We need a machine that doses liquid PVC paste in 18 colours into flat moulds for key rings, badges and phone-case patches. The customers are contract moulders who run two shifts with changing operators, so expect spilt paste, rough loading and constant colour changes. Figure on 100 a year. It's a mid-priced machine: cost counts, but downtime loses us customers. We have the usual machine builder's shop for cutting, machining, fabrication and assembly, and can buy in castings, mouldings, electronics and catalogue parts.

They load two moulds at once, each up to 140 mm wide, 160 deep and 30 thick. Every colour must reach all of both, and the moulds must sit in the same place every time. Now and then it's one big mould, 600 x 300, where half the colours at the ends will do. The table carries 20 kg. I want 500 mm/s in both level directions, repeating within 0.05 mm, and 90 mm of hand room between tips and bare table. Tips are standard Luer. The paste is fed at up to 0.4 MPa. Hold at least 0.7 litre of each colour, and let the operator take out any one colour without shifting the others. Patterns come in by USB.

On site there's 220 V single phase, 1.6 kW at most, and air at 0.4 to 0.6 MPa on an 8 mm hose. Everything, moving parts included, has to work within 1.7 m of width, 1.3 m of depth and 1.75 m of height. Keep it under 400 kg and let two people roll it into place. One stop button has to halt all motion and all paste, and nothing may drop when it's hit.

# The design

**What two small moulds and eighteen colours ask**

The hard demand is reach. Eighteen outlets take up width, and each must cover both moulds. The loads are modest: 20 kg on the table, paste at 0.4 MPa, and quick starts. I take 5 m/s², which reaches 500 mm/s in 25 mm. Spilt paste is the main enemy of screws and rails.

**Move the table, not the bridge**

A travelling bridge would leave the moulds still. But its beam (16 kg), rail bed (15 kg) and head (about 26 kg) come to 57 kg before rails and motor, and it would need driving at both ends. The table with its fittings is about 22 kg, or 42 kg loaded. So the table runs fore and aft, and the head runs across a fixed bridge and carries the vertical axis. The table also stays inside the depth that consoles and colour pots need anyway.

**Eighteen tips in one row**

One shared nozzle would need flushing at every colour, so each colour gets its own valve. Lowering all of them together would drag 17 idle tips through moulds and clamps. Each valve therefore rides on its own miniature rail with an air cylinder of 25 mm stroke.

The stations are 22 mm wide at 24.5 mm pitch, so the row is 17 × 24.5 = 416.5 mm long. With 750 mm of cross travel, every colour covers 750 − 416.5 = 333.5 mm. Two rows of nine would widen that, but a station is over 100 mm deep. The table would need that much more travel, and the rear valves would be hard to reach. I keep one row.

With the head up, tips stand 110 mm above the table. The vertical axis lowers them 80 mm and the station another 25 mm, to 5 mm above it.

**A valve that shuts without air**

A 3 mm needle closes on a nickel-plated brass seat with a 1.5 mm bore. Air acts on the ring between a 16 mm and an 8 mm piston land: π/4 × (16² − 8²) × 0.4 = 60 N. Opening takes 34 N of spring and about 13 N of seal friction. Closing has 28 N of spring against that friction and 3 N of paste pressure. A weep hole separates paste from air. Body, barrel, cap, seat and piston are turned from bar, 1,800 of each a year. One set screw frees a valve from its slotted slider.

**Three axes from one kit**

All three axes use a 60 mm servo, a clamp coupling, a 16 mm ball screw, a pair of 7001 bearings and two profile rails. There is no reducer.

- Across: the screw spans 929 mm. Taken at full diameter it whirls near 3,500 rpm: 15.4/(2π × 0.929²) × 0.004 × 5,130 = 58 Hz. A thread root of about 13 mm lowers that to 2,840 rpm, and four fifths of it is 2,270. The model's cap of 2,800 rpm has to come down to that. A 10 mm lead would then give only 378 mm/s; a 16 mm lead gives 605. The head needs 26 × 5 = 130 N, and the 400 W motor gives 2π × 1.27 × 0.9/0.016 = 449 N.
- Table: a 10 mm lead at 3,500 rpm gives 583 mm/s. It needs 42 × 5 = 210 N and has 718 N.
- Vertical: about 11 kg weighs 108 N. The 200 W motor gives 724 N through a 5 mm lead. A ball screw can run back under load, so this motor has a spring-applied brake.

Switches stand 2 mm past the working travel and urethane buffers 4 mm past it.

**A stiff bridge and a dry screw**

The bridge is an 80 × 140 × 5 mm steel tube on two columns. Twist matters more than sag. If the whole head hung at the needle row, 300 mm forward, the tips would drop about 0.014 mm at mid-span (38 N·m each way over 453 mm, J = 4.9 × 10⁶ mm⁴).

The table screw lies in a well under a fixed cover. A 14 mm upstand keeps spills out. The saddle reaches through a 10 mm slot as a 6 mm tongue, with 2 mm clear above and below. With 20 kg on the table's edge, the near riser carries about 470 N at 26 mm: 6 × 470 × 26/(200 × 6²) = 10 MPa.

**Putting moulds back in the same place**

A middle and a back stop form two corners. An air pusher with a vee jaw drives each mould diagonally into its corner. A 16 mm bore gives 80 N at 0.4 MPa, or 57 N toward each stop; a 10 kg mould at 5 m/s² pulls 50 N. The pushers slide in slots and can be moved about the table's M6 grid. For the big mould, pushers and middle stop come off.

**Paste, air and cables**

Eighteen 800 ml pots stand behind the hood in two staggered rows. Their tubes pass over a rest and through one gland behind the head, then hang in a loop that takes up the strokes. Each colour has its own regulator, gauge and shut-off, on oil-free air.

The 36 solenoid valves ride in the head. Mounted in the cabinet, they would send 36 long tubes through the cable chains, and the needles would answer later. As it is, two chains carry the head's cables and one air hose.

**What a hundred a year pays for**

Frame and bridge are sawn tube. The skins are sheet, laser cut and bent or, where louvred, punched, and all of this is powder coated. A cast base would need patterns and a heavy foundry job for no gain in stiffness that we need. The seats for bridge and table bed are faced and reamed after welding, so weld distortion stays out of the axes. Carriages, table and station parts are milled 6061. Motion parts, pneumatics, drives and controller are bought.

**Building and servicing**

Weld, machine and coat the cabinet, then fit the electrics. Lower the table axis and then the bridge onto their locating pins. Hood, head, leak-tested valves, pots and panels follow. A hatch opens on the cross motor, and the head cover comes off with every tube in place.

**Check against the brief**

- All colours on two 140 × 160 moulds: met. Reach beside the middle stop is 154 mm, and a pusher can grip that size.
- Mould 30 mm thick: to be tested. I estimate the paste loops stay 35 mm above the table, which is tight.
- Mould 600 × 300: met for reach, with 12 colours at each end and 342 mm of depth in front of the back stop. It has to be clamped by hand, and needs a side stop that isn't in the model yet.
- 20 kg: met, with 10 MPa in a tongue that yields near 275. Rough loading adds shock, still to be worked out. With the whole load at one end of the table, that end dips by an estimated 0.25 mm.
- 500 mm/s: met, 605 across at the lower cap and 583 fore and aft.
- Repeat within 0.05 mm: to be tested.
- Moulds in the same place: to be tested at 0.4 MPa, where the pushers have 7 N to spare.
- Hand room: met, 110 mm under the tips. Behind them the paste loops hang lower, about 78 mm above the table. Luer tips: met.
- Paste at 0.4 MPa: flow and sealing to be tested. Two regulators leave less than that when site air is at 0.4 MPa, so the buyer must say if it will do.
- Colour volume: met, 0.8 litre. Taking out one pot: not sure yet, as lids pass the shut-offs with only 1 mm to spare and bent sheet can use that up. The shut-offs need slimmer sleeves.
- USB: met, three sockets.
- Supply: met. All three motors at their rated 1,000 W draw about 1,250 W if motors and drives are 80% efficient, and the 24 V side adds under 100 W. Air enters by an 8 mm fitting.
- Width: met at 1.51 m without the guard, which has 95 mm left on each side. The chains swing out past the hood at both ends of travel, so that floor must stay clear.
- Height: met, 1.55 m. Depth: met, 1.15 m with the storage drawer shut and 1.29 m with it pulled out. Its slides stop at 250 mm, as 280 mm would take it to 1.32 m.
- Mass: to be checked. The rated 350 kg is a tally of the parts without the guard. That leaves 50 kg for it, so the first machine gets weighed with its guard on.
- Rolling: met, on four 150 kg castors once the feet are wound up.
- Stop: met for paste and for the tips, as springs shut the valves and lift the tips. The brake holds the head, but must close before the drive lets go, which isn't shown. If the two level axes only lost power, they would coast. So the controller brakes both at 5 m/s², the head from the model's 747 mm/s in 747/5,000 = 0.15 s and 747²/(2 × 5,000) = 56 mm. A safety relay cuts the air valves' power at once and the drives' after 0.3 s. The stopping distance is to be tested. The stop doesn't reach the pushers yet, as they work from a hand valve. They need solenoid valves that trap their air, so that they halt and keep their grip.
- Guarding: missed. There is no guard round the moving head, which is a weak point with changing operators. Before release, head, table and chains need a fixed guard with an interlocked loading door that trips the stop. Its fit within the floor space has to be worked out, and it adds cost and mass. The model doesn't have this guard.
- Two-shift life: to be worked out for screws and guides, and tested for seals and paste tubes.
- Price: not costed, and has to be, guard included.

design.py (build123d, millimetres) builds the pieces and their assembly, and ends with product, the parts list, where each made piece names the folder of its shop programs. Its other words: bodies: what moves as one, the first standing still; joins: how the copies of a body hold; joints: a tree, each at 0 in the pose drawn; stops: copies that meet at the end of a range; couples: gears, screws, belts and cables; springs: their two ends; cables: drawn only; order: each copy with the way it comes from, and how far; show: about six seconds of the product at work; carries: the load of its use; yearly: how many are made in a year; spec: the ratings, loads, sizes and flows of such a product; drives: what moves each axis; tools: tool points with their payload; tolerances: datums, sizes and fits that matter, by piece. Part 1 of 5:

FILE: design.py
"""18-colour PVC dispensing machine: a moving table under a fixed bridge, and a head with 18 needle valves."""
import math
from types import SimpleNamespace

from build123d import *


UP, DOWN, RIGHT, LEFT, REAR, FRONT = (0, 0, 1), (0, 0, -1), (1, 0, 0), (-1, 0, 0), (0, 1, 0), (0, -1, 0)
SIDES = (-1, 1)
COLOURS = 18
SHEET, THIN = 2, 1.5  # skins and panels; light covers
PITCH = {3: 0.5, 4: 0.7, 5: 0.8, 6: 1, 8: 1.25, 10: 1.5, 16: 2}  # ISO 261 coarse threads
CLEAR = {3: 3.4, 4: 4.5, 5: 5.5, 6: 6.6, 8: 9, 10: 11}  # ISO 273 clearance holes
SINK = {3: 6.5, 4: 8, 5: 10, 6: 11, 8: 14}  # counterbores for ISO 4762 heads
LEAD_IN = 0.5
DOWEL, DOWEL_SEAT = 8, 7.98  # ISO 2338 m6 pins, and the hole that keeps them
PIN_D, PIN_H, PIN_SHANK, PIN_SEAT = 10, 10, (6, 9), 5.98  # DIN 6321 locating pins, round and diamond
WASHER = (12, 6.4, 1.6)  # ISO 7089 M6: outside, bore, thickness
STUD_D, CLINCH_D = 5, {4: 5.4, 5: 6.4}  # holes for M5 press studs and for clinch nuts

# Cabinet
HALF_W, HALF_D, SKIRT, DECK = 500, 400, 108, 672
IN_W, IN_D, UNDER_DECK = HALF_W - SHEET, HALF_D - SHEET, DECK - SHEET
POST, RAIL, TUBE_WALL, TOP_RAIL_H, PLATE = 120, 50, 3, 140, 12  # welded tube frame
POST_X, POST_Y, POST_Z = IN_W - POST, IN_D - POST, SKIRT + PLATE
FLOOR_Z = POST_Z + RAIL
PANEL_W, PANEL_D, PANEL_Z0, PANEL_Z1, PANEL_GAP, PANEL_EDGE = 413, 313, 203, 503, 1, 13
FRONT_PANEL_Z1, DRAWER_Z0 = 378, 381
NOSE_Y, SLOPE_Y, SLOPE_Z, LIP_Z0, LIP_Z1, APRON_Z, BAY = -515, -430, 591.5, 545, 590, 525, 150
DECK_LINE = [(IN_D, DECK), (SLOPE_Y, DECK), (NOSE_Y, SLOPE_Z)]
COLUMN_W, COLUMN_D, COLUMN_WALL, BRIDGE_Z = 90, 200, 4, 933
COLUMN_X, COLUMN_Y = IN_W - COLUMN_W, IN_D - COLUMN_D
BEARER_Y, PAD_X, PAD, PAD_T = (-240, 170), 50, (180, 30), 12  # under the Y bed
DRIP_Z, DRIP_Y, DRIP_RIM, DRIP_T = 372, (2 - IN_D, 245), 14, 1.2  # pan between the drawer and the electrics
FOOT_X, FOOT_Y, CASTOR_X, CASTOR_Y, CASTOR_HOLES, FOOT_PLATE_Y = 457, 360, 440, 240, 32, 190
WHEEL_D, WHEEL_TRAIL, WHEEL_DROP, CASTOR_T = 75, 25, 66, 5
REST, REST_Y, REST_Z, REST_PLATE, REST_T = 20, 382, 870, (28, 60), 4  # the bar that carries the paste tubes
LAMP_AT, ELBOW_Y, ELBOW_Z = (470, -300), -178, 573
RISER_WAY, RISER_SLOT = (430, 240), (30, 60, 10)  # cable way from the cabinet into each column
CONSOLE_WAY, POST_WAY, MAINS_AT, MAIN_SWITCH, SWITCH_CUTOUT = (200, 590), -25, (300, 290), (-450, 582), (30, 22)
FRAME_STUD, PANEL_STUD, HOOD_STUD = (280, -270), (240, 250), (300, 420)  # earth studs
GROMMETS = {"Post grommet": (16.5, TUBE_WALL), "Console grommet": (32, SHEET), "Hose grommet": (12.5, SHEET), "Beam grommet": (12.5, 19), "Bed grommet": (12.5, 14)}  # hole, wall
RECESS_W, RECESS_Z0, RECESS_Z1, RECESS_Y = 155, 211, 491, 300
AIR_SCREWS, AIR_WAYS, AIR_Y, AIR_Z, BOWL_X = [(-25, 432), (-47, 432)], [(-38, 400), (-138, 400), (-118, 400)], 350, 400, (3, -78)
AIR_INLET_X, G_QUARTER = 100, (13.16, 1.337)  # ISO 228 G1/4: diameter, pitch
SPARE_POT, SPARE_Z, SPARE_T, SPARE_SCREWS = (420, 456), 365, 4, [(438, 320), (438, 340)]  # the pot that takes the waste

# Drawer, on 45 mm ball slides
SLIDE_T, SLIDE_Z, SLIDE_Y0, SLIDE_L, DRAWER_TRAVEL = 12.7, 440, -395, 400, 250
SLIDE_OUTER_Y, SLIDE_INNER_Y = (-250, -30), (-350, -100)
BOX_W, BOX_Z0, BOX_Z1, BOX_Y1 = POST_X - SLIDE_T, 388, 480, 20
PULL_W, PULL_H, PULL_Z, LOCK_X = 100, 34, 440, -36

# Consoles: sizes lie in the slope, from the middle of the right-hand panel
CONSOLE_X = (BAY + IN_W) / 2
KEY_PANEL, KEY_WINDOW, KEY_PANEL_SCREWS = (342, 108), (310, 84), (163, 46)
KEY_D, KEY_PITCH, KEY_COLUMNS, KEY_ROWS, KEY_FIELD_X = 9, (25, 20), 9, 4, 40
KEYS = [((i - (KEY_COLUMNS - 1) / 2) * KEY_PITCH[0], (j - (KEY_ROWS - 1) / 2) * KEY_PITCH[1]) for j in range(KEY_ROWS) for i in range(KEY_COLUMNS)]
KEY_POSTS = [(x * KEY_PITCH[0], s * KEY_PITCH[1]) for x in (-3.5, -1.5, 1.5, 3.5) for s in SIDES]
KEY_BOARD, KEY_MAT, MAT_T, BOARD_T, STANDOFF, STANDOFF_D = (226, 80), (222, 78), 1.2, 1.6, 8, 4.2
KEY_PLUGS = {"matrix": (0, 0), "modes": (-62.5, 0)}  # under the key board
BIG_BUTTON, SMALL_BUTTONS = (-133, -8), [(-118, 28), (-93, 28)]

# Electrical plate in the cabinet
GEAR_PLATE, GEAR_POSTS, GEAR_RISE, GEAR_POST_D = (700, 470), [(x, s * 220) for x in (-330, 0, 330) for s in SIDES], 12, 8.7
GEAR_Z = FLOOR_Z + GEAR_RISE + SHEET
DRIVE_AT, DRIVE_EARS = [(-270, 90), (-130, 90), (-200, 90)], 87  # X, Y, Z
SUPPLY_AT, SUPPLY_EARS, FILTER_AT, FILTER_EARS = (200, 150), 115, (-10, 150), 45
CONTROL_AT, CONTROL_EARS, DIN_AT, DIN_EARS, EARTH_STUD = (-200, -130), 88, (190, 20), 120, (40, 20)
DIN_X = {"Breaker": 270, "Contactor": 210, "Terminal block": 130, "Safety relay": 301}
VALVE_BOARD, VALVE_BOARD_AT = (130, 80), [(240, -130), (70, -130)]
VALVE_PLUGS = {"power": (-52, 14), "data": (0, -33), "coils": (6, 32)}
VALVE_BOARD_POSTS = [(s * (VALVE_BOARD[0] / 2 - 5), t * (VALVE_BOARD[1] / 2 - 5)) for s in SIDES for t in SIDES]

# Bridge and hood
BEAM_Y, BEAM_D, BEAM_H, BEAM_WALL = 260, 80, 140, 5  # box beam
BEAM_Z0 = BRIDGE_Z + PLATE
BEAM_Z1, BEAM_Y1 = BEAM_Z0 + BEAM_H, BEAM_Y + BEAM_D
BEAM_BOLTS, BEAM_PIN, BEAM_WAY, BEAM_SLOT = [(-29, 356), (29, 356)], (0, 351), (0, 377), (50, 26, 10)  # x from the column's middle, y the machine's
HOOD_W, HOOD_Y0, HOOD_Y1, HOOD_Z0, HOOD_Z1, HOOD_BEVEL, WALL_Y = 530, 35, 470, 1275, 1550, 43, 228
HOOD_IN = HOOD_W - SHEET
HOOD_LINE = [(HOOD_Y1, HOOD_Z1), (HOOD_Y0 + HOOD_BEVEL, HOOD_Z1), (HOOD_Y0, HOOD_Z1 - HOOD_BEVEL), (HOOD_Y0, HOOD_Z0)]
HOOD_SCREWS_X, HOOD_SCREW_Y, HOOD_SCREW_Z = (-380, -30, 30, 380), BEAM_Y + BEAM_D / 2, 965
AIR_BLOCK_X, AIR_BLOCK_EARS, AIR_PORT_PITCH = 200, 100, 20
ARCH_HALF, ARCH_RISE, ARCH_DEPTH = 440, 70, 15
ARCH_R = (ARCH_HALF**2 + ARCH_RISE**2) / (2 * ARCH_RISE)
ARCH_Z = HOOD_Z0 + ARCH_RISE - ARCH_R
KNOB_PITCH, KNOB_TOP, KNOB_ARC, GAUGE_DROP = 58.6, 1464, 1650, 88
ROW = [k - (COLOURS - 1) / 2 for k in range(COLOURS)]
KNOBS = [(k * KNOB_PITCH, KNOB_TOP - KNOB_ARC + math.sqrt(KNOB_ARC**2 - (k * KNOB_PITCH) ** 2)) for k in ROW]
LOUVRE, LOUVRES = (76, 14, 6), [(299, 1090 + 30.5 * k) for k in range(8)]
BACK_W, BACK_Z0, BACK_Z1, BACK_LAP = 512, 1075, 1523, 26
BACK_SCREWS = [(x, z) for x in (-500, 0, 500) for z in (BACK_Z0 + 13, BACK_Z1 - (27 if x else 13))]
OUTLETS, DATA_SLOTS, DATA_CUTOUT = [(k * 55, 1405) for k in ROW], [(x, 1299) for x in (151, 242, 333)], (35, 15)
COVER_Y, COVER_Z, COVER_X0, COVER_LIP, MOTOR_BOX_Y = 163, 1082, -645, 1104, 300
COVER_SCREWS = [(x, 1096) for x in (-450, -150, 150, 450)]
HATCH_AT, HATCH, HATCH_LAP = ((COVER_Y + MOTOR_BOX_Y) / 2, (BRIDGE_Z + COVER_Z) / 2), (131, 143), 17  # over the X motor
HATCH_SCREWS = [(HATCH_AT[0] + s * (HATCH[0] / 2 - 8), HATCH_AT[1] + t * (HATCH[1] / 2 - 8)) for s in SIDES for t in SIDES]
BOX_STUD, HATCH_STUD = (-600, 985), (265, 985)  # earth studs
WALL_SLOT, WALL_SLOT_Z = (70, 22, 8), BEAM_Z1 + 21  # cables into the chains
CHAIN_Y, CHAIN_W, CHAIN_H, CHAIN_R, CHAIN_PITCH, CHAIN_LOOP = 188, 42, 22, 75, 30, 481
CHAIN_START, CHAIN_RUN, CHAIN_LEG, CHAIN_EAR_X, CHAIN_EAR_Z = 60, 290, 400, 125, 19  # ends and brackets
CHAIN_Z0 = COVER_Z + CHAIN_H / 2
CHAIN_Z1 = CHAIN_Z0 + 2 * CHAIN_R
RACK_Y1, RACK_Z0, RACK_Z1, POT_D, LID_D, LID_Z, POT_PITCH = 635, 935, 1070, 70, 80, 1173, 57
POT_ROWS = (539, 597)  # the front row lifts straight out past the outlets
POTS = [(k * POT_PITCH, POT_ROWS[n % 2]) for n, k in enumerate(ROW)]
POT_Z, RACK_FLANGE = RACK_Z0 + THIN, RACK_Z0 + 90  # flange against the hood
RACK_SCREWS = [(POTS[n][0], z) for n in (0, 6, 11, 17) for z in (RACK_Z0 + 25, RACK_FLANGE - 12)]

# One drive train serves X, Y and Z. Its x runs along the screw from the bearing face of the motor bracket, its z rises from the bed.
STEEL_BED_T, Z_BED_T, SEAT, SCREW_Z, LIFT, WEB = 14, 15, 2, 31, 63, 12
BRACKET_L, BRACKET_W, BRACKET_BASE, BEARING_WALL, MOTOR_WALL = 78, 60, 12, 20, 10
BRACKET_SCREWS = [(x, s * 21) for x in (-32, -56) for s in SIDES]
MOTOR_PILOT, MOTOR_HOLES = 50, 35 / math.sqrt(2)  # 60 mm servo face: four M5 on a 70 circle
MOTOR_SCREWS = [(s * MOTOR_HOLES, SCREW_Z + t * MOTOR_HOLES) for s in SIDES for t in SIDES]
CAP_T, CAP_SCREWS = 5, [(s * 18, SCREW_Z + t * 13) for s in SIDES for t in SIDES]
NIP = 0.3  # the bearing pair stands proud of its bracket, so that the cap clamps the outer rings
FIXED_BEARING, TAIL_BEARING = (12, 28, 8), (10, 26, 8)  # 7001 and 6000: bore, outside, width
LOCK_THREAD_X = 1 - 2 * FIXED_BEARING[2]  # the thread runs on under the bearing pair, so that the lock nut clamps the inner rings
TAIL_L, TAIL_W, TAIL_H, TAIL_SCREW_Y, TAIL_GRIP = 18, 60, 48, 22, 38
CLIP = (7, 14, 0.9)  # DIN 6799: groove, outside, thickness
NUT_D, NUT_FLANGE, HOUSING_L, HOUSING_W, HOUSING_Z0 = 28, 10, 32, 48, 11
NUT_BORE = NUT_D + 0.5  # the screw centres its nut; the flange is tightened last, with the carriage at the fixed bearing
NUT_SCREWS = [(s * 19 / math.sqrt(2), SCREW_Z + t * 19 / math.sqrt(2)) for s in SIDES for t in SIDES]  # DIN 69051 flange: 38 circle
HOUSING_SCREWS = [(s * 9, t * 18) for s in SIDES for t in SIDES]
RAIL_PITCH, BLOCK_SCREW = 60, 35
# Past each end of the working travel the nut trips a switch after 2 mm, and meets a urethane ring on its screw after 4; the rails run on for the ring's squeeze.
TRIP, RESERVE, SQUEEZE = 2, 4, 4
BUFFER_L, STOP_COLLAR = 12, (34, 13)  # ring with its washer; clamp collar behind it where no bearing cap or tail block stands
SWITCH, SWITCH_Y, SWITCH_HOLES, SWITCH_WAY = (18, 30, 10), 8, [(s * 5, 8) for s in SIDES], -20
GUIDE_20 = SimpleNamespace(w=20, h=17.5, m=5, grip=9, block_w=44, block_l=78, block_h=30, under=4.6, holes=(36, 32), tapped=6)  # HGR20 with HGH20CA
GUIDE_15 = SimpleNamespace(w=15, h=15, m=4, grip=9.7, block_w=34, block_l=62, block_h=28, under=4.3, holes=(26, 26), tapped=5)  # HGR15 with HGH15CA
HEAD_X, TABLE_Y = 20, -200
X = SimpleNamespace(name="X", on="frame", body="carriage", plane=Plane((-465, BEAM_Y - STEEL_BED_T, 1007), RIGHT, FRONT), guide=GUIDE_20, gauge=48, travel=750, span=160,
                    middle=465, at=465 + HEAD_X, nut=46.5, nut_l=45, lead=16, rpm=2800, tail=929, collar=-1,
                    bed=(-80, 963, 70), bed_t=STEEL_BED_T, top=LIFT + WEB)
Y = SimpleNamespace(name="Y", on="frame", body="table", plane=Plane((0, 160, 613), FRONT, UP), guide=GUIDE_20, gauge=80, travel=400, span=200,
                    middle=185, at=160 - TABLE_Y, nut=57.5, nut_l=47, lead=10, rpm=3500, tail=485, collar=None,
                    bed=(-185, 505, 100), bed_t=STEEL_BED_T, top=LIFT + WEB + 6)
Z = SimpleNamespace(name="Z", on="carriage", body="bar", plane=Plane((HEAD_X, 143, 1045), DOWN, FRONT), guide=GUIDE_15, gauge=62, travel=80, span=130,
                    middle=23, at=-17, nut=54.5, nut_l=42, lead=5, rpm=3500, tail=None, collar=1,
                    bed=(-100, 158, 108.5), bed_t=Z_BED_T, top=LIFT + WEB)
for axis in (X, Y, Z):
    axis.reach = axis.travel / 2 + RESERVE
    axis.rail, axis.block_z = 2 * (axis.reach + SQUEEZE) + axis.span, axis.guide.block_h - SEAT
    axis.head_z = axis.block_z + BLOCK_SCREW - axis.guide.m  # the carriage's screws go one diameter into the blocks
    count = int((axis.rail - 30) // RAIL_PITCH) + 1
    axis.rail_holes = [(k - (count - 1) / 2) * RAIL_PITCH for k in range(count)]
    axis.blocks = [(s * (axis.span - axis.guide.block_l) / 2, t * axis.gauge) for t in SIDES for s in SIDES]
    axis.block_holes = [(s * axis.guide.holes[0] / 2, t * axis.guide.holes[1] / 2) for s in SIDES for t in SIDES]
    flange = axis.middle + axis.nut + HOUSING_L / 2 + NUT_FLANGE  # the nut's front face at mid travel
    axis.buffers = {-1: flange - axis.nut_l - axis.reach, 1: flange + axis.reach}
    axis.switches = [flange - NUT_FLANGE - HOUSING_L - axis.travel / 2 - TRIP, flange + axis.travel / 2 + TRIP]
    axis.switch_holes = [(x + u, SWITCH_Y + v) for x in axis.switches for u, v in SWITCH_HOLES]
    axis.screw_end = axis.tail + TAIL_L + 3 if axis.tail else axis.buffers[1] + BUFFER_L + STOP_COLLAR[1] + 0.5
PAD_Z = Y.plane.origin.Z - Y.bed_t - PAD_T
Y_BED_PINS = [(Y.plane.origin.Y - y, 0) for y in BEARER_Y]
Y_BED_SCREWS = [(x, s * PAD_X) for x, _ in Y_BED_PINS for s in SIDES]
Y_WELL, WELL_X, WELL_Z, WELL_GROOVE = (107, 347), 108, 686, 19  # opening in the deck, and the upstand that keeps spills and fingers out of it
Y_COVER_W, Y_COVER_Z, Y_COVER_LIP, Y_COVER_SCREWS, Y_END_SCREWS = 112, 712, 696, (80, 388), [(s * 100, 686) for s in SIDES]

# Table
TABLE, TABLE_T, TABLE_Z, GRID, GRID_COUNT = (740, 410), 15, 740, 30, (23, 13)
SADDLE_W, RISER, RISER_X, RISER_HOLES = 140, (22, 200), 129, 75
RISER_Z = Y.plane.origin.Z + Y.top
STOP, STOP_GRIP = (25, 10), 3.8
MIDDLE_STOP, MIDDLE_STOP_SCREWS = (-165, 167), (-150, 0, 150)  # from the table's middle
BACK_STOP_L, BACK_STOP_Y, BACK_STOP_SCREWS = 600, 180, (-270, -90, 90, 270)
TROUGH, TROUGH_T, DRAIN_X, GUTTER_Y, GUTTER_SCREWS = (60, 16), 1.2, 355, (-45, 425), [(-15, -57), (15, -57)]
PURGE_L, PURGE_Y, PURGE_Z, PURGE_FALL, PURGE_SCREWS = 730, 237, -22.5, 0.7, [(s * 330, BACK_STOP_Y) for s in SIDES]  # middle of its floor
PURGE_AT = Pos(0, PURGE_Y, PURGE_Z) * Rot(0, PURGE_FALL, 0)
SPOUT_D, SPOUT_BORE, SPOUT_L, GUTTER_SPOUT_Y = 12, 9, 14, 412
# The clamp valve stands behind the needles' reach; all else on the table stays under 25, and raised tips pass at 30.
CLAMP_VALVE, CLAMP_VALVE_Y, CLAMP_VALVE_Z, VALVE_BRACKET_T = (24, 24, 36), 274, 18, 4
CLAMP_VALVE_X = -TABLE[0] / 2 - VALVE_BRACKET_T - CLAMP_VALVE[0] / 2
CLAMP_VALVE_SCREWS, VALVE_BRACKET_SCREWS = [(CLAMP_VALVE_Y, CLAMP_VALVE_Z + s * 10) for s in SIDES], [(y, -TABLE_T / 2) for y in (165, 190)]
PUSHERS, PUSHER_STROKE, PUSHER_ROD_Z, JAW_X = [((-210, -60), 45), ((270, -120), 135)], 20, 9, 136  # grid hole under the plate's middle, and heading
# Along the diagonal the grid repeats every 42.4 and across it every 21.2; slots of 30 and 22 and the stroke bridge that, so a jaw meets any mould's corner.
PUSHER_PLATE, PLATE_SCREW_Y, PUSHER_SCREW_X, PUSHER_SLOTS, PUSHER_FOOT_Z = (30, 124, 6), GRID * math.sqrt(2), 8, (30, 22), 15

# Head; y and z are the machine's, x runs from the head's middle
LINK, LINK_Z = (160, 32, 13), 913  # under the beam cover
LINK_SCREWS, LINK_DOWELS = [(s * 35, t * 9) for s in SIDES for t in SIDES], [(s * 15, 0) for s in SIDES]
DOWEL_POSITION, DOWEL_PASS = 0.02, DOWEL + 0.03  # the dowels stand in the carriage, slip through the link and locate the Z bed
Z_SLIDE_W, Z_CHANNEL, REBATE_Z = 85, 33, 962
HEAD_W, HEAD_WAIST, HEAD_Y0, HEAD_Y1, HEAD_Z0, HEAD_STEP, HEAD_Z1, HEAD_R = 145, 110, 38, 219, 975, 1120, 1257, 10
HEAD_BACK = Z.plane.origin.Y + Z.bed_t
HEAD_SCREWS_Z, GLAND_AT, GLAND_HOLE = (1000, 1090), (125, 1146), 28.5
HEAD_LAP, LAP_Z1, LAP_SCREWS = 22, 1240, [(HEAD_Y0 + 13, z) for z in (1140, 1225)]  # the cover's side flanges
HEAD_SIDE_STUD, HEAD_COVER_STUD = (80, 1175), (-95, 1175)  # earth studs
GATHER_Y, GATHER_Z, GATHER_SCREW_X = X.plane.origin.Y - LIFT, 868, 55  # the paste tubes pass one gland behind the head, so that they clear the columns
SAG_Y, SAG_Z = 112, 820  # between gland and valves they hang in a bight, for the strokes of Z and of the slides
TRAY_W, TRAY_Z, TRAY_SCREWS = 143, 1125, (94, 1106)
MANIFOLDS, MANIFOLD_EARS, SOLENOID_PITCH = [(0, 1202), (0, 1154)], 103, 10.5  # lift valves above dosing valves
BAR, BAR_L, BAR_R, BAR_Y, BAR_Z, BAR_GROOVE = 25, 620, 4, 76, 932.5, (10, 6, 3)  # groove: from the front, wide, deep
BAR_SCREWS, BAR_GRIP = (-70, -45, 45, 70), 18
BAR_NOTCH = (40, 7)  # passes the collar on the Z screw

# Needle station; z runs from the underside of the fluid body, y from the needle
STATION_PITCH, STATION_W, VALVE_Z, STROKE = 24.5, 22, 878, 25  # with Z down, a lowered tip stands 5 above the table
STATIONS = [HEAD_X + k * STATION_PITCH for k in ROW]
HOLDER_Y, HOLDER_Z0, ARM_Z, ARM_T, CYLINDER_Y, JAW_L, JAW_T = 40, 13, 84, 5, 19, 17, 10
CYLINDER_NOSE, CYLINDER_HOLE, CYLINDER_NUT = 8, 8.5, (11, 3)  # the raised slider centres the cylinder in its hole, and the nose nut then locks it
MINI_RAIL, MINI_RAIL_Z, MINI_HOLES, MINI_BLOCK_Z, MINI_BLOCK_HOLES = 55, 40.5, 20, 53, (7.5, 5)  # MGN9 with MGN9C
SLIDER_Y, SLIDER_T, RING_Y, RING_Z, LUG_Z = 30, 5.5, -14, (16, 28), (72, 78)
RING_SLOT = (10, 22, 3.5)  # wide, long, corner: the paste fitting rises through it
BODY_D, BODY_L, INLET_Z, CHAMBER_Z, GUIDE_Z, GUIDE_L = 16, 34, 11, 15.5, 21, 4
BARREL_D, BARREL_Z1, ROD_BORE, PISTON_BORE, ROD_BORE_Z, PISTON_BORE_Z, AIR_ROOM, AIR_PORT_Z = 21, 70, 8, 16, (36, 43.5), (51, 61), 12, 47.5
WEEP_D, WEEP_Z, FINE_PITCH, RELIEF, THREAD_RUN = 1.5, (36.9, 61.9), 1, 2, 1.2
GLAND, SEAT_GLAND = (6, 2.5), (11, 1.15)  # diameter and depth for the O-rings of the needle and the seat
GLAND_LEAD, GLAND_ANGLE, ROD_BORE_ANGLE = 1.2, 20, 30  # lead-ins for the O-rings of the needle and the rod
NOSE_D, NOSE_PLAY, NOSE_FLAT, NOSE_SCREW_Z = 10, 0.03, 4, 30  # a set screw on the flat of the barrel's nose holds it, with the two ports opposite
BODY_FLATS, BARREL_FLATS, CAP_FLATS, SEAT_FLATS = (13, 5, 16), (19, 42, 53), (17, 71, 75), (11, -6.5, -1.5)  # across, from, to: for spanners and the fittings' gaskets
SEAT_THREAD, CAP_THREAD = (8, 0, 6), (18, 64, BARREL_Z1)  # diameter, from, to; both 1 mm pitch
SEAT_BORE, SEAT_WAY, SEAT_CONE, SEAT_MOUTH, COLLAR, LUER = 1.5, 2.2, 60, 2.5, (13, 6.5), (4, 7.5, 0.06)  # ISO 80369-7 Luer cone: tip, length, taper
NEEDLE_D, NEEDLE_TOP, NEEDLE_PLAY, NEEDLE_LIFT, PISTON_PLAY = 3, 45.5, 0.02, 1.5, 0.1
NEEDLE_END, NEEDLE_SOCKET = (2.6, 1.5), (2.8, 1)  # diameter, length: the needle's end stands on the floor of its socket, and the piston stays 1.5 off the barrel's floors
PISTON_Z, RING_GROOVES, GROOVE_DEPTH, NECK_D, STEM_D = (37.5, 42.5, 52.5, 57, 63), (39, 53.75), 1.3, 5.5, 5  # inside of the valve
# The spring gives 28 N shut and 34 N open, against 13 N of seal friction and 3 N of paste pressure; the piston gives 60 N at 0.4 MPa.
CAP_H, SPRING_SEAT, SPRING = 5, (14, 68), SimpleNamespace(wire=1.3, outer=13.5, coils=3, free=17)


# ---------------------------------------------------------------- Features
CUT = Mode.SUBTRACT


def block(x0, x1, y0, y1, z0, z1, mode=Mode.ADD):
    with Locations(((x0 + x1) / 2, (y0 + y1) / 2, (z0 + z1) / 2)):
        Box(abs(x1 - x0), abs(y1 - y0), abs(z1 - z0), mode=mode)


def pins(spots, way, d, length, mode=Mode.ADD):
    with Locations(*[Plane(tuple(spot), z_dir=way) for spot in spots]):
        Cylinder(d / 2, length, align=(Align.CENTER, Align.CENTER, Align.MIN), mode=mode)


def drill(spots, way, d, depth):
    pins(spots, way, d, depth, CUT)


def tap(spots, way, m, depth):
    """Blind tapped holes: the thread, and the core hole that runs on under it."""
    drill(spots, way, m, depth)
    drill(spots, way, m - PITCH[m], depth + 2.5 * PITCH[m])


def counterbore(spots, way, m, sunk, depth):
    drill(spots, way, SINK[m], sunk)
    drill(spots, way, CLEAR[m], depth)


def seat(spot, way, d, depth):
    """A fitted bore with its lead-in."""
    drill([spot], way, d, depth)
    with Locations(Plane(spot, z_dir=way)):
        Cone(d / 2 + LEAD_IN, d / 2, LEAD_IN, align=(Align.CENTER, Align.CENTER, Align.MIN), mode=CUT)


def corner_at(sketch, point):
    return sketch.vertices().sort_by_distance((*point, 0))[0]


def prism(plane, outline, depth, mode=Mode.ADD):
    """An outline of (x, y) or (x, y, radius) corners, extruded along the plane's normal."""
    with BuildSketch(plane) as sketch:
        Polygon(*[p[:2] for p in outline], align=None)
        for p in outline:
            if len(p) > 2:
                fillet(corner_at(sketch, p[:2]), p[2])
    return extrude(sketch.sketch, amount=depth, dir=plane.z_dir, mode=mode)


def pads(plane, spots, w, h, r, depth, mode=Mode.ADD):
    """Like rectangles with corner radius r, extruded along the plane's normal."""
    with BuildSketch() as sketch:
        RectangleRounded(w, h, r) if r else Rectangle(w, h)
    extrude([plane * Pos(spot) * sketch.face() for spot in spots], amount=depth, mode=mode)


def hexagon(plane, across, depth, mode=Mode.ADD):
    with BuildSketch(plane) as sketch:
        RegularPolygon(across / 2, 6, major_radius=False)
    extrude(sketch.sketch, amount=depth, mode=mode)


def slots(spots, length, width, depth):
    """Adjusting slots along x or y; length lies between the centres of their ends."""
    with BuildSketch(level(spots[0][2])) as sketch:
        with Locations(*[spot[:2] for spot in spots]):
            SlotCenterToCenter(max(length), width, rotation=90 * (length[1] > length[0]))
    extrude(sketch.sketch, amount=depth, mode=CUT)


def flats(size, z0, z1, sides=SIDES):
    """Flats on the front and the rear of a round piece."""
    for s in sides:
        block(-size, size, s * size / 2, s * size, z0, z1, CUT)


def turned(profile, axis=Axis.Z, mode=Mode.ADD):
    """A profile of (radius, place along the axis) corners, revolved about X or Z."""
    with BuildSketch(Plane.XZ) as sketch:
        Polygon(*[(r, z) if axis.direction.Z else (z, r) for r, z in profile], align=None)
    revolve(sketch.sketch, axis, mode=mode)


def far_face(line, t):
    """The corners of a sheet's other face; the metal lies to the left of the line."""
    ways = [(Vector(b) - Vector(a)).normalized() for a, b in zip(line, line[1:])]
    lefts = [Vector(-w.Y, w.X) for w in ways]
    shifts = [lefts[0], *((a + b) / (1 + a.dot(b)) for a, b in zip(lefts, lefts[1:])), lefts[-1]]
    return [(p[0] + t * s.X, p[1] + t * s.Y) for p, s in zip(line, shifts)]


def bent(plane, line, t, length, r=None):
    """A sheet bent along a line of corners, with one inside radius: the thickness unless given."""
    r, other = r or t, far_face(line, t)
    inward = [(Vector(b) - Vector(a)).cross(Vector(c) - Vector(b)).Z > 0 for a, b, c in zip(line, line[1:], line[2:])]
    near = [line[0], *((*p, r + t * k) for p, k in zip(line[1:], inward)), line[-1]]
    far = [other[0], *((*p, r + t * (not k)) for p, k in zip(other[1:], inward)), other[-1]]
    prism(plane, near + far[::-1], length)


def box_tube(plane, w, h, wall, length):
    pads(plane, [(0, 0)], w, h, 2 * wall, length)
    pads(plane, [(0, 0)], w - 2 * wall, h - 2 * wall, wall, length, CUT)


def across(x):
    """The section plane at x: its sketches lie in y and z."""
    return Plane.YZ.offset(x)


def facing(y):
    """The plane at y that faces the operator: its sketches lie in x and z."""
    return Plane.XZ.offset(-y)


def level(z):
    return Plane.XY.offset(z)


def four(x, y):
    return [(s * x, t * y) for s in SIDES for t in SIDES]


def on(z, spots):
    return [(x, y, z) for x, y in spots]


def at_y(y, spots):
    return [(x, y, z) for x, z in spots]


def at_x(x, spots):
    return [(x, y, z) for y, z in spots]


def console(side):
    """The slope of one console, seen from above."""
    up_slope = Vector(0, SLOPE_Y - NOSE_Y, DECK - SLOPE_Z).normalized()
    return Plane((side * CONSOLE_X, (NOSE_Y + SLOPE_Y) / 2, (SLOPE_Z + DECK) / 2), RIGHT, Vector(RIGHT).cross(up_slope))


def panel_screws(half, top=PANEL_Z1):
    return [(s * (half - PANEL_EDGE), z) for s in SIDES for z in (PANEL_Z0 + PANEL_EDGE, top - PANEL_EDGE)]


def panel_window(plane, half):
    pads(plane, [(0, (PANEL_Z0 + PANEL_Z1) / 2)], 2 * (half + PANEL_GAP), PANEL_Z1 - PANEL_Z0 + 2 * PANEL_GAP, 2, SHEET, CUT)


def skirt_notch(plane):
    """Between the corners the skirt ends at the foot of the frame's rail."""
    pads(plane, [(0, SKIRT)], 2 * (PANEL_W + PANEL_GAP), 2 * (POST_Z - SKIRT), 2, SHEET, CUT)


def ears(centre, dx, dy=0):
    return [(centre[0] + s * dx, centre[1] + s * dy) for s in SIDES]


GEAR_SCREWS = [*(p for c in DRIVE_AT for p in ears(c, 0, DRIVE_EARS)), *ears(SUPPLY_AT, SUPPLY_EARS), *ears(FILTER_AT, FILTER_EARS),
               *ears(CONTROL_AT, CONTROL_EARS), *ears(DIN_AT, DIN_EARS)]
BOARD_POSTS = [(cx + x, cy + y) for cx, cy in VALVE_BOARD_AT for x, y in VALVE_BOARD_POSTS]
AIR_BLOCK_SCREWS = [p for s in SIDES for p in ears((s * AIR_BLOCK_X, HOOD_SCREW_Y), AIR_BLOCK_EARS)]
CHAIN_SCREWS, CHAIN_TOP_SCREWS = ears((0, CHAIN_Z0 + CHAIN_EAR_Z), CHAIN_EAR_X), ears((0, CHAIN_Z1 - CHAIN_EAR_Z), CHAIN_EAR_X)
MANIFOLD_SCREWS = [p for c in MANIFOLDS for p in ears(c, MANIFOLD_EARS)]


# ---------------------------------------------------------------- Cabinet frame
def make_post():
    """Corner post; its +x and +y faces look outward and carry the panels."""
    edge = POST / 2 - (IN_W - PANEL_W + PANEL_EDGE)
    spots = [(edge, z) for z in (PANEL_Z0 + PANEL_EDGE, FRONT_PANEL_Z1 - PANEL_EDGE, PANEL_Z1 - PANEL_EDGE)]
    spots = [(u, z - POST_Z) for u, z in spots + [(x - POST_X - POST / 2, z) for x, z in SPARE_SCREWS]]
    way = [(POST_WAY, CONSOLE_WAY[1] - POST_Z)]  # vent and cable way
    with BuildPart() as post:
        box_tube(Plane.XY, POST, POST, TUBE_WALL, UNDER_DECK - POST_Z)
        drill(at_y(POST / 2, spots), FRONT, 4, TUBE_WALL)
        drill(at_x(POST / 2, spots), LEFT, 4, TUBE_WALL)
        drill(at_y(-POST / 2, way), REAR, *GROMMETS["Post grommet"])
        drill(at_x(-POST / 2, way), RIGHT, *GROMMETS["Post grommet"])
    return post.part


def make_cross_rail():
    with BuildPart() as rail:
        box_tube(across(-POST_X), RAIL, RAIL, TUBE_WALL, 2 * POST_X)
        drill([(0, -RAIL / 2, 0)], REAR, 6.6, TUBE_WALL)  # vent
    return rail.part


def make_side_rail():
    """Side rail at the floor and behind the drawer slides."""
    with BuildPart() as rail:
        box_tube(facing(POST_Y), RAIL, RAIL, TUBE_WALL, 2 * POST_Y)
        drill([(-RAIL / 2, s * y, 0) for y in SLIDE_OUTER_Y for s in SIDES], RIGHT, 4, TUBE_WALL)
    return rail.part


def make_top_rail():
    z = ELBOW_Z - UNDER_DECK + TOP_RAIL_H / 2
    with BuildPart() as rail:
        box_tube(facing(POST_Y), RAIL, TOP_RAIL_H, TUBE_WALL, 2 * POST_Y)
        drill([(RAIL / 2, ELBOW_Y, z)], LEFT, 12, TUBE_WALL)  # M12 x 1 for the side elbow
        drill([(-RAIL / 2, ELBOW_Y, z)], RIGHT, *GROMMETS["Post grommet"])
    return rail.part


def make_bearer():
    with BuildPart() as bearer:
        box_tube(across(RAIL - IN_W), RAIL, RAIL, TUBE_WALL, 2 * (IN_W - RAIL))
        drill([(0, 0, -RAIL / 2)], UP, 6.6, TUBE_WALL)  # vent
    return bearer.part


def make_bed_pad():
    with BuildPart() as pad:
        pads(Plane.XY, [(0, 0)], *PAD, 3, PAD_T)
        drill([(s * PAD_X, 0, 0) for s in SIDES], UP, 8, PAD_T)
        drill([(0, 0, 0)], UP, PIN_SEAT, PAD_T)
    return pad.part


def make_foot_plate():
    """Closes a post, and takes one levelling foot and one castor."""
    with BuildPart() as plate:
        block(POST_X, IN_W, FOOT_PLATE_Y, IN_D, 0, PLATE)
        drill([(FOOT_X, FOOT_Y, 0)], UP, 16, PLATE)
        drill([(CASTOR_X + x, CASTOR_Y + y, 0) for x, y in four(CASTOR_HOLES, CASTOR_HOLES)], UP, 8, PLATE)
    return plate.part


def make_floor_pan():
    w, d, x, y = IN_W - 10, IN_D - 10, POST_X - 1, POST_Y - 1
    half = [(x, -d), (x, -y, 2), (w, -y), (w, y), (x, y, 2), (x, d)]
    with BuildPart() as pan:
        prism(Plane.XY, half + [(-p[0], -p[1], *p[2:]) for p in half], SHEET)
        drill(on(0, GEAR_POSTS), UP, GEAR_POST_D, SHEET)
        drill(on(0, [MAINS_AT]), UP, 20.5, SHEET)
        drill(on(0, [FRAME_STUD]), UP, STUD_D, SHEET)
        pads(Plane.XY, [(k * 30, s * 290) for k in range(-7, 8) for s in SIDES], 6, 60, 2, SHEET, CUT)  # cooling slots
    return pan.part


def make_drip_pan():
    """Shuts the electrics off from the drawer and from the Y well; its side flanges run on to the rear posts."""
    (y0, y1), root, ear = DRIP_Y, 2 * DRIP_T + 1, POST_Y + 40
    top = DRIP_Z + 2 * DRIP_RIM
    with BuildPart() as pan:
        bent(facing(ear), [(-POST_X, top), (-POST_X, DRIP_Z), (POST_X, DRIP_Z), (POST_X, top)], DRIP_T, ear - y0 - root)
        block(-POST_X, POST_X, y1 - root, ear, DRIP_Z, DRIP_Z + root + 1, CUT)
        bent(across(root - POST_X), [(y0, DRIP_Z + DRIP_RIM), (y0, DRIP_Z), (y1, DRIP_Z), (y1, DRIP_Z + DRIP_RIM)], DRIP_T, 2 * (POST_X - root))
    return pan.part


def make_column():
    with BuildPart() as column:
        box_tube(Plane.XY, COLUMN_W, COLUMN_D, COLUMN_WALL, BRIDGE_Z - PLATE - DECK)
    return column.part


def make_column_cap():
    with BuildPart() as cap:
        block(-COLUMN_W / 2, COLUMN_W / 2, COLUMN_Y, IN_D, -PLATE / 2, PLATE / 2)
        drill(on(PLATE / 2, BEAM_BOLTS), DOWN, 10, PLATE)
        drill(on(PLATE / 2, [BEAM_PIN]), DOWN, PIN_SEAT, PLATE)
        pads(level(-PLATE / 2), [BEAM_WAY], *BEAM_SLOT, PLATE, CUT)
    return cap.part


def make_tube_rest():
    with BuildPart() as rest:
        box_tube(across(REST_T - COLUMN_X), REST, REST, SHEET, 2 * (COLUMN_X - REST_T))
        drill([(0, 0, -REST / 2)], UP, 3.4, SHEET)  # vent
    return rest.part


def make_rest_plate():
    with BuildPart() as plate:
        pads(across(-REST_T / 2), [(0, 0)], *REST_PLATE, 3, REST_T)
    return plate.part


# ---------------------------------------------------------------- Cabinet skins and panels
def side_skin(with_elbow):
    """One flush sheet from the skirt to the top of the column, with the console's cheek."""
    with BuildPart() as skin:
        prism(across(0), [(-HALF_D, SKIRT), (HALF_D, SKIRT), (HALF_D, BRIDGE_Z), (COLUMN_Y, BRIDGE_Z), (COLUMN_Y, DECK), (SLOPE_Y, DECK, 4),
                          (NOSE_Y, SLOPE_Z), (NOSE_Y, LIP_Z0, 4), (-HALF_D, APRON_Z)], SHEET)
        panel_window(across(0), PANEL_D)
        if with_elbow:
            drill([(0, ELBOW_Y, ELBOW_Z)], RIGHT, 13, SHEET)
        else:
            pads(across(0), [MAIN_SWITCH], *SWITCH_CUTOUT, 0.5, SHEET, CUT)
    return skin.part


def make_left_skin():
    return side_skin(False)


def make_right_skin():
    return side_skin(True)


def make_front_skin():
    with BuildPart() as skin:
        block(-IN_W, IN_W, -HALF_D, -IN_D, SKIRT, UNDER_DECK)
        panel_window(facing(-IN_D), PANEL_W)
        skirt_notch(facing(-IN_D))
        drill([(s * CONSOLE_WAY[0], -HALF_D, CONSOLE_WAY[1]) for s in SIDES], REAR, *GROMMETS["Console grommet"])
    return skin.part


def make_rear_skin():
    with BuildPart() as skin:
        block(-IN_W, IN_W, IN_D, HALF_D, SKIRT, BRIDGE_Z)
        block(-COLUMN_X, COLUMN_X, IN_D, HALF_D, DECK, BRIDGE_Z, CUT)
        panel_window(facing(HALF_D), PANEL_W)
        skirt_notch(facing(HALF_D))
        drill(at_y(IN_D, SPARE_SCREWS), REAR, CLEAR[4], SHEET)
    return skin.part


def make_deck():
    """The top of the cabinet; its two front wings slope down as the consoles."""
    with BuildPart() as deck:
        bent(across(-IN_W), DECK_LINE, SHEET, 2 * IN_W)
        block(-BAY, BAY, NOSE_Y - 1, -HALF_D, LIP_Z0, DECK, CUT)
        pads(level(UNDER_DECK), [(0, 0)], 2 * Y_WELL[0], 2 * Y_WELL[1], 2, SHEET, CUT)
        pads(level(UNDER_DECK), [(s * RISER_WAY[0], RISER_WAY[1]) for s in SIDES], *RISER_SLOT, SHEET, CUT)
        drill([(DRAIN_X + x, y, DECK) for x, y in GUTTER_SCREWS], DOWN, CLINCH_D[4], SHEET)
        drill(on(DECK, [LAMP_AT]), DOWN, 12.5, SHEET)
        for slope in map(console, SIDES):
            pads(slope, [(0, 0)], *KEY_WINDOW, 2, -SHEET, CUT)
            drill([slope.from_local_coords(p) for p in on(0, four(*KEY_PANEL_SCREWS))], -slope.z_dir, CLINCH_D[4], SHEET)
    return deck.part


def make_well_side():
    with BuildPart() as side:
        block(-SHEET / 2, SHEET / 2, SHEET - IN_D, IN_D - SHEET, DECK, WELL_Z)
    return side.part


def make_well_end():
    with BuildPart() as end:
        block(-WELL_X - SHEET, WELL_X + SHEET, IN_D - SHEET, IN_D, DECK, Y_COVER_LIP - 1)
        drill(at_y(IN_D, Y_END_SCREWS), FRONT, CLINCH_D[4], SHEET)
    return end.part


def make_apron():
    """The lip and underside of the console nose."""
    with BuildPart() as apron:
        bent(across(-IN_W), [(NOSE_Y, LIP_Z1), (NOSE_Y, LIP_Z0), (-HALF_D - 0.35, APRON_Z)], SHEET, 2 * IN_W)
    return apron.part


def make_bay_shelf():
    with BuildPart() as shelf:
        block(-BAY, BAY, NOSE_Y, -HALF_D, LIP_Z1, LIP_Z1 + SHEET)
    return shelf.part


def make_bay_cheek():
    _, knee, toe = far_face(DECK_LINE, SHEET)
    with BuildPart() as cheek:
        prism(across(-SHEET / 2), [toe, (-HALF_D, toe[1]), (-HALF_D, UNDER_DECK), (*knee, 3)], SHEET)
    return cheek.part


def make_name_plate():
    with BuildPart() as plate:
        block(1 - BAY, BAY - 1, -HALF_D - THIN, -HALF_D, LIP_Z1 + SHEET + 1, UNDER_DECK)
    return plate.part


def flush_panel(half, top):
    pads(facing(0), [(0, (PANEL_Z0 + top) / 2)], 2 * half, top - PANEL_Z0, 2, SHEET)
    drill(at_y(0, panel_screws(half, top)), FRONT, CLEAR[4], SHEET)


def make_side_panel():
    with BuildPart() as panel:
        flush_panel(PANEL_D, PANEL_Z1)
    return panel.part


def make_front_panel():
    with BuildPart() as panel:
        flush_panel(PANEL_W, FRONT_PANEL_Z1)
    return panel.part


def make_rear_panel():
    with BuildPart() as panel:
        flush_panel(PANEL_W, PANEL_Z1)
        block(SHEET - RECESS_W, RECESS_W - SHEET, -SHEET, 0, RECESS_Z0 + SHEET, RECESS_Z1 - SHEET, CUT)
    return panel.part


def make_air_recess():
    """A pan behind the rear panel that holds the air unit."""
    root = 2 * SHEET + 1
    with BuildPart() as pan:
        bent(level(RECESS_Z0 + root), [(-RECESS_W, IN_D), (-RECESS_W, RECESS_Y), (RECESS_W, RECESS_Y), (RECESS_W, IN_D)], SHEET, RECESS_Z1 - RECESS_Z0 - 2 * root)
        bent(across(root - RECESS_W), [(IN_D, RECESS_Z1), (RECESS_Y, RECESS_Z1), (RECESS_Y, RECESS_Z0), (IN_D, RECESS_Z0)], SHEET, 2 * (RECESS_W - root))
        drill(at_y(RECESS_Y, AIR_SCREWS), REAR, CLINCH_D[5], SHEET)
        drill(at_y(RECESS_Y, AIR_WAYS), REAR, *GROMMETS["Hose grommet"])
    return pan.part


def make_pot_bracket():
    x, y = SPARE_POT
    reach, stem = LID_D / 2 + 6, SPARE_SCREWS[0][0]
    with BuildPart() as bracket:
        bent(across(stem - 20), [(y - POT_D / 2, SPARE_Z), (HALF_D, SPARE_Z), (HALF_D, SPARE_Z - 56)], SPARE_T, 40)
        pads(level(SPARE_Z - SPARE_T), [(x, y)], 2 * reach, 2 * reach, 6, SPARE_T)
        drill([(x, y, SPARE_Z)], DOWN, POT_D + 1, SPARE_T)
        drill(at_y(HALF_D, SPARE_SCREWS), REAR, CLEAR[4], SPARE_T)
    return bracket.part


def make_drawer_box():
    with BuildPart() as box:
        bent(facing(BOX_Y1), [(-BOX_W, BOX_Z1), (-BOX_W, BOX_Z0), (BOX_W, BOX_Z0), (BOX_W, BOX_Z1)], THIN, BOX_Y1 + IN_D)
        drill([(-BOX_W, y, SLIDE_Z) for y in SLIDE_INNER_Y], RIGHT, CLEAR[4], 2 * BOX_W)
    return box.part


def make_drawer_back():
    with BuildPart() as back:
        prism(facing(BOX_Y1 + THIN), [(-BOX_W, BOX_Z0, 3), (BOX_W, BOX_Z0, 3), (BOX_W, BOX_Z1), (-BOX_W, BOX_Z1)], THIN)
    return back.part


def make_drawer_front():
    with BuildPart() as front:
        pads(facing(-IN_D), [(0, (DRAWER_Z0 + PANEL_Z1) / 2)], 2 * PANEL_W, PANEL_Z1 - DRAWER_Z0, 2, SHEET)
        pads(facing(-IN_D), [(0, PULL_Z)], PULL_W, PULL_H, 2, SHEET, CUT)
    return front.part


# ---------------------------------------------------------------- Consoles and electrics
def make_key_panel():
    """Flat, so that it is turned over for the left console."""
    with BuildPart() as panel:
        pads(level(-THIN / 2), [(0, 0)], *KEY_PANEL, 3, THIN)
        for spots, d in ((four(*KEY_PANEL_SCREWS), CLEAR[4]), ([BIG_BUTTON], 22.3), (SMALL_BUTTONS, 16.2),
                         ([(KEY_FIELD_X + x, y) for x, y in KEYS], KEY_D + 1), ([(KEY_FIELD_X + x, y) for x, y in KEY_POSTS], STANDOFF_D)):
            drill(on(THIN / 2, spots), DOWN, d, THIN)
    return panel.part


def make_key_mat():
    """Silicone keys on one web; its bosses stand on the key board."""
    boss = STANDOFF - THIN
    with BuildPart() as mat:
        pads(Plane.XY, [(0, 0)], *KEY_MAT, 3, -MAT_T)
        with Locations(*KEYS):
            Cone(KEY_D / 2, KEY_D / 2 - 0.2, THIN + 2, align=(Align.CENTER, Align.CENTER, Align.MIN))
        pins(on(0, KEY_POSTS), DOWN, 8, boss)
        drill(on(0, KEY_POSTS), DOWN, STANDOFF_D + 0.2, boss)
    return mat.part


def make_key_board():
    with BuildPart() as board:
        pads(Plane.XY, [(0, 0)], *KEY_BOARD, 0, BOARD_T)
        drill(on(0, KEY_POSTS), UP, 3.2, BOARD_T)
    return board.part


def make_valve_board():
    with BuildPart() as board:
        pads(Plane.XY, [(0, 0)], *VALVE_BOARD, 0, BOARD_T)
        drill(on(0, VALVE_BOARD_POSTS), UP, 3.2, BOARD_T)
    return board.part


def make_electrical_plate():
    with BuildPart() as plate:
        pads(Plane.XY, [(0, 0)], *GEAR_PLATE, 5, -SHEET)
        for spots, d in ((GEAR_POSTS, CLEAR[6]), (GEAR_SCREWS, CLINCH_D[4]), ([EARTH_STUD], STUD_D), (BOARD_POSTS, STANDOFF_D)):
            drill(on(0, spots), DOWN, d, SHEET)
    return plate.part


# ---------------------------------------------------------------- Drive train of X, Y and Z
def make_motor_bracket():
    """Holds the servo and the fixed bearing pair in line, with the coupling between its walls."""
    top = SCREW_Z + BRACKET_W / 2
    with BuildPart() as bracket:
        block(-BRACKET_L, -NIP, -BRACKET_W / 2, BRACKET_W / 2, 0, top)
        block(MOTOR_WALL - BRACKET_L, -BEARING_WALL, -BRACKET_W / 2, BRACKET_W / 2, BRACKET_BASE, top, CUT)
        seat((-NIP, 0, SCREW_Z), LEFT, FIXED_BEARING[1], 2 * FIXED_BEARING[2] - NIP)
        drill([(0, 0, SCREW_Z)], LEFT, 23, BEARING_WALL)
        seat((-BRACKET_L, 0, SCREW_Z), RIGHT, MOTOR_PILOT, 4)
        drill([(-BRACKET_L, 0, SCREW_Z)], RIGHT, 34, MOTOR_WALL)
        tap(at_x(-BRACKET_L, MOTOR_SCREWS), RIGHT, 5, 12)
        tap(at_x(-NIP, CAP_SCREWS), LEFT, 4, 9)
        drill(on(0, BRACKET_SCREWS), UP, CLEAR[6], BRACKET_BASE)
    return bracket.part


def make_bearing_cap():
    with BuildPart() as cap:
        pads(across(0), [(0, SCREW_Z)], HOUSING_W, 38, 4, CAP_T)
        drill([(0, 0, SCREW_Z)], RIGHT, 23, CAP_T)
        drill(at_x(0, CAP_SCREWS), RIGHT, CLEAR[4], CAP_T)
    return cap.part


def make_tail_block():
    with BuildPart() as tail:
        block(0, TAIL_L, -TAIL_W / 2, TAIL_W / 2, 0, TAIL_H)
        seat((0, 0, SCREW_Z), RIGHT, TAIL_BEARING[1], TAIL_L)
        counterbore([(TAIL_L / 2, s * TAIL_SCREW_Y, TAIL_H) for s in SIDES], DOWN, 6, TAIL_H - TAIL_GRIP, TAIL_H)
    return tail.part


def make_nut_housing():
    with BuildPart() as housing:
        block(-HOUSING_L / 2, HOUSING_L / 2, -HOUSING_W / 2, HOUSING_W / 2, HOUSING_Z0, LIFT)
        seat((HOUSING_L / 2, 0, SCREW_Z), LEFT, NUT_BORE, HOUSING_L)
        tap(at_x(HOUSING_L / 2, NUT_SCREWS), LEFT, 5, 12)
        tap(on(LIFT, HOUSING_SCREWS), DOWN, 5, 12)
    return housing.part

def bed(axis):
    """A faced plate whose edges are milled down to two rail seats; the rails lie against the land between them."""
    x0, x1, half = axis.bed
    block(x0, x1, -half, half, -axis.bed_t, 0)
    for s in SIDES:
        block(x0, x1, s * (axis.gauge - axis.guide.w / 2), s * half, -SEAT, 0, CUT)
    tail = [(axis.tail + TAIL_L / 2, s * TAIL_SCREW_Y) for s in SIDES] if axis.tail else []
    for spots, m in (([(axis.middle + x, s * axis.gauge) for x in axis.rail_holes for s in SIDES], axis.guide.m), (BRACKET_SCREWS + tail, 6), (axis.switch_holes, 3)):
        drill(on(0, spots), DOWN, m, axis.bed_t)
    if axis.tail:
        drill([(x, SWITCH_WAY, 0) for x in axis.switches], DOWN, GROMMETS["Bed grommet"][0], axis.bed_t)  # leads of the switches


def carriage(axis, x1, half, channel):
    """A web on two legs that stand on the four guide blocks; the nut housing hangs between the legs."""
    top = axis.top
    block(-axis.span / 2, x1, -half, half, axis.block_z, top)
    block(-axis.span / 2, x1, -channel, channel, axis.block_z, LIFT, CUT)
    counterbore([(x + u, y + v, top) for x, y in axis.blocks for u, v in axis.block_holes], DOWN, axis.guide.m, top - axis.head_z, top - axis.block_z)
    counterbore([(axis.nut + x, y, top) for x, y in HOUSING_SCREWS], DOWN, 5, top - LIFT - WEB / 2, top - LIFT)


def make_x_bed():
    with BuildPart() as plate:
        bed(X)
    return plate.part


def make_y_bed():
    with BuildPart() as plate:
        bed(Y)
        drill(on(0, Y_BED_SCREWS), DOWN, CLEAR[8], Y.bed_t)
        drill(on(0, Y_BED_PINS), DOWN, PIN_D, Y.bed_t)
    return plate.part


def make_z_bed():
    top = Z.plane.origin.Z
    with BuildPart() as plate:
        bed(Z)
        counterbore([(top - LINK_Z + z, x, 0) for x, z in LINK_SCREWS], DOWN, 6, 7, Z.bed_t)
        drill([(top - LINK_Z + z, x, 0) for x, z in LINK_DOWELS], DOWN, DOWEL, Z.bed_t)
        drill([(top - TRAY_SCREWS[1], s * TRAY_SCREWS[0], 0) for s in SIDES], DOWN, CLEAR[4], Z.bed_t)
        for s in SIDES:
            tap([(top - z, s * Z.bed[2], -(Z.bed_t + SEAT) / 2) for z in HEAD_SCREWS_Z], (0, -s, 0), 4, 9)
    return plate.part


def make_x_carriage():
    """Its web runs on downward, under the beam cover, to the link."""
    link = LINK_Z - X.plane.origin.Z
    with BuildPart() as part:
        carriage(X, X.span / 2, X.bed[2], HOUSING_W / 2 + 2)
        block(-X.span / 2, X.span / 2, link - LINK[1] / 2, -X.bed[2], LIFT, LIFT + WEB)
        drill([(x, link + z, LIFT) for x, z in LINK_SCREWS], UP, 6, WEB)
        drill([(x, link + z, LIFT) for x, z in LINK_DOWELS], UP, DOWEL_SEAT, WEB)
        drill([(s * GATHER_SCREW_X, link, LIFT) for s in SIDES], UP, 4, WEB)
    return part.part


def make_y_saddle():
    """Its web reaches over the well's upstand and under the lips of the Y cover to the risers."""
    leg = Y.guide.block_w / 2 + 1
    with BuildPart() as part:
        carriage(Y, Y.span / 2, Y.gauge + leg, Y.gauge - leg)
        for s in SIDES:
            block(-Y.span / 2, Y.span / 2, s * (Y.gauge + leg), s * SADDLE_W, LIFT, Y.top)
            block(-Y.span / 2, Y.span / 2, s * (Y.gauge + leg), s * (Y.gauge + leg + WELL_GROOVE), LIFT, WELL_Z + 2 - Y.plane.origin.Z, CUT)
        drill(on(LIFT, four(RISER_HOLES, RISER_X)), UP, 8, Y.top - LIFT)
    return part.part


def make_z_slide():
    """Its legs end in a rebate that takes the valve bar."""
    top, face = Z.plane.origin.Z - Z.at, Z.plane.origin.Y - BAR_Y - BAR
    end = top - BAR_Z + BAR / 2
    with BuildPart() as part:
        carriage(Z, end, Z_SLIDE_W, Z_CHANNEL)
        block(top - REBATE_Z, end, -Z_SLIDE_W, Z_SLIDE_W, face, LIFT + WEB, CUT)
        drill([(top - BAR_Z, x, face) for x in BAR_SCREWS], DOWN, 6, face - Z.block_z)
    return part.part


def make_link():
    with BuildPart() as link:
        pads(Plane.XY, [(0, 0)], LINK[0], LINK[1], 0, LINK[2])
        drill(on(0, LINK_SCREWS), UP, CLEAR[6], LINK[2])
        drill(on(0, LINK_DOWELS), UP, DOWEL_PASS, LINK[2])
    return link.part


def make_tube_bracket():
    """Hangs on the back of the X carriage, and carries the gland of the paste tubes."""
    half, top, foot = GATHER_SCREW_X + 10, LINK_Z + 12, GATHER_Z - 22
    side = [(22, foot, 6), (half, LINK_Z - 12, 6), (half, top, 3)]
    with BuildPart() as bracket:
        prism(facing(GATHER_Y + SHEET), side + [(-x, z, r) for x, z, r in side[::-1]], SHEET)
        drill([(0, GATHER_Y, GATHER_Z)], REAR, GLAND_HOLE, SHEET)
        drill([(s * GATHER_SCREW_X, GATHER_Y, LINK_Z) for s in SIDES], REAR, CLEAR[4], SHEET)
    return bracket.part


def make_beam():
    top, rear = BEAM_H / 2, BEAM_D / 2
    with BuildPart() as beam:
        box_tube(across(-IN_W), BEAM_D, BEAM_H, BEAM_WALL, 2 * IN_W)
        drill([(x, 0, top) for x in HOOD_SCREWS_X], DOWN, 6, BEAM_WALL)
        drill([(x, 0, top) for x, _ in AIR_BLOCK_SCREWS], DOWN, 5, BEAM_WALL)
        drill([(x, rear, HOOD_SCREW_Z - BEAM_Z0 - top) for x in HOOD_SCREWS_X], FRONT, 6, BEAM_WALL)
        drill([(X.plane.origin.X + x, -rear, X.plane.origin.Z + SWITCH_WAY - BEAM_Z0 - top) for x in X.switches], REAR, GROMMETS["Beam grommet"][0], BEAM_WALL)
    return beam.part


def make_beam_foot():
    with BuildPart() as foot:
        block(-COLUMN_W / 2, COLUMN_W / 2, BEAM_Y, IN_D, -PLATE / 2, PLATE / 2)
        drill(on(PLATE / 2, BEAM_BOLTS), DOWN, CLEAR[10], PLATE)
        drill(on(PLATE / 2, [BEAM_PIN]), DOWN, PIN_D, PLATE)
        pads(level(-PLATE / 2), [BEAM_WAY], *BEAM_SLOT, PLATE, CUT)
    return foot.part


# ---------------------------------------------------------------- Table
def make_y_cover():
    with BuildPart() as cover:
        bent(facing(HALF_D), [(Y_COVER_W, Y_COVER_LIP), (Y_COVER_W, Y_COVER_Z), (-Y_COVER_W, Y_COVER_Z), (-Y_COVER_W, Y_COVER_LIP)], SHEET, 2 * HALF_D)
        drill(on(Y_COVER_Z, four(*Y_COVER_SCREWS)), DOWN, CLEAR[4], SHEET)
    return cover.part


def make_y_cover_end():
    half, top = Y_COVER_W - 2 * SHEET, Y_COVER_Z - SHEET
    with BuildPart() as end:
        bent(across(-half), [(HALF_D, DECK), (HALF_D, top), (Y_COVER_SCREWS[1] - 8, top)], SHEET, 2 * half)
        drill(at_y(HALF_D, Y_END_SCREWS), FRONT, CLEAR[4], SHEET)
        drill([(s * Y_COVER_SCREWS[0], Y_COVER_SCREWS[1], top) for s in SIDES], DOWN, CLINCH_D[4], SHEET)
    return end.part


def make_riser():
    height = TABLE_Z - TABLE_T - RISER_Z
    with BuildPart() as riser:
        pads(Plane.XY, [(0, 0)], *RISER, 0, height)
        drill([(0, s * RISER_HOLES, 0) for s in SIDES], UP, CLEAR[8], height)
    return riser.part


def make_table():
    with BuildPart() as table:
        pads(Plane.XY, [(0, 0)], *TABLE, 4, -TABLE_T)
        with GridLocations(GRID, GRID, *GRID_COUNT):
            Cylinder(3, 2 * TABLE_T, mode=CUT)  # M6 grid for stops and clamps
        counterbore(on(0, four(RISER_X, RISER_HOLES)), DOWN, 8, 8.5, TABLE_T)
        tap(at_x(-TABLE[0] / 2, VALVE_BRACKET_SCREWS), RIGHT, 4, 10)
    return table.part


def make_middle_stop():
    with BuildPart() as stop:
        block(-STOP[0] / 2, STOP[0] / 2, *MIDDLE_STOP, 0, STOP[1])
        counterbore([(0, y, STOP[1]) for y in MIDDLE_STOP_SCREWS], DOWN, 6, STOP[1] - STOP_GRIP, STOP[1])
    return stop.part


def make_back_stop():
    with BuildPart() as stop:
        pads(Plane.XY, [(0, 0)], BACK_STOP_L, STOP[0], 0, STOP[1])
        counterbore([(x, 0, STOP[1]) for x in BACK_STOP_SCREWS], DOWN, 6, STOP[1] - STOP_GRIP, STOP[1])
    return stop.part
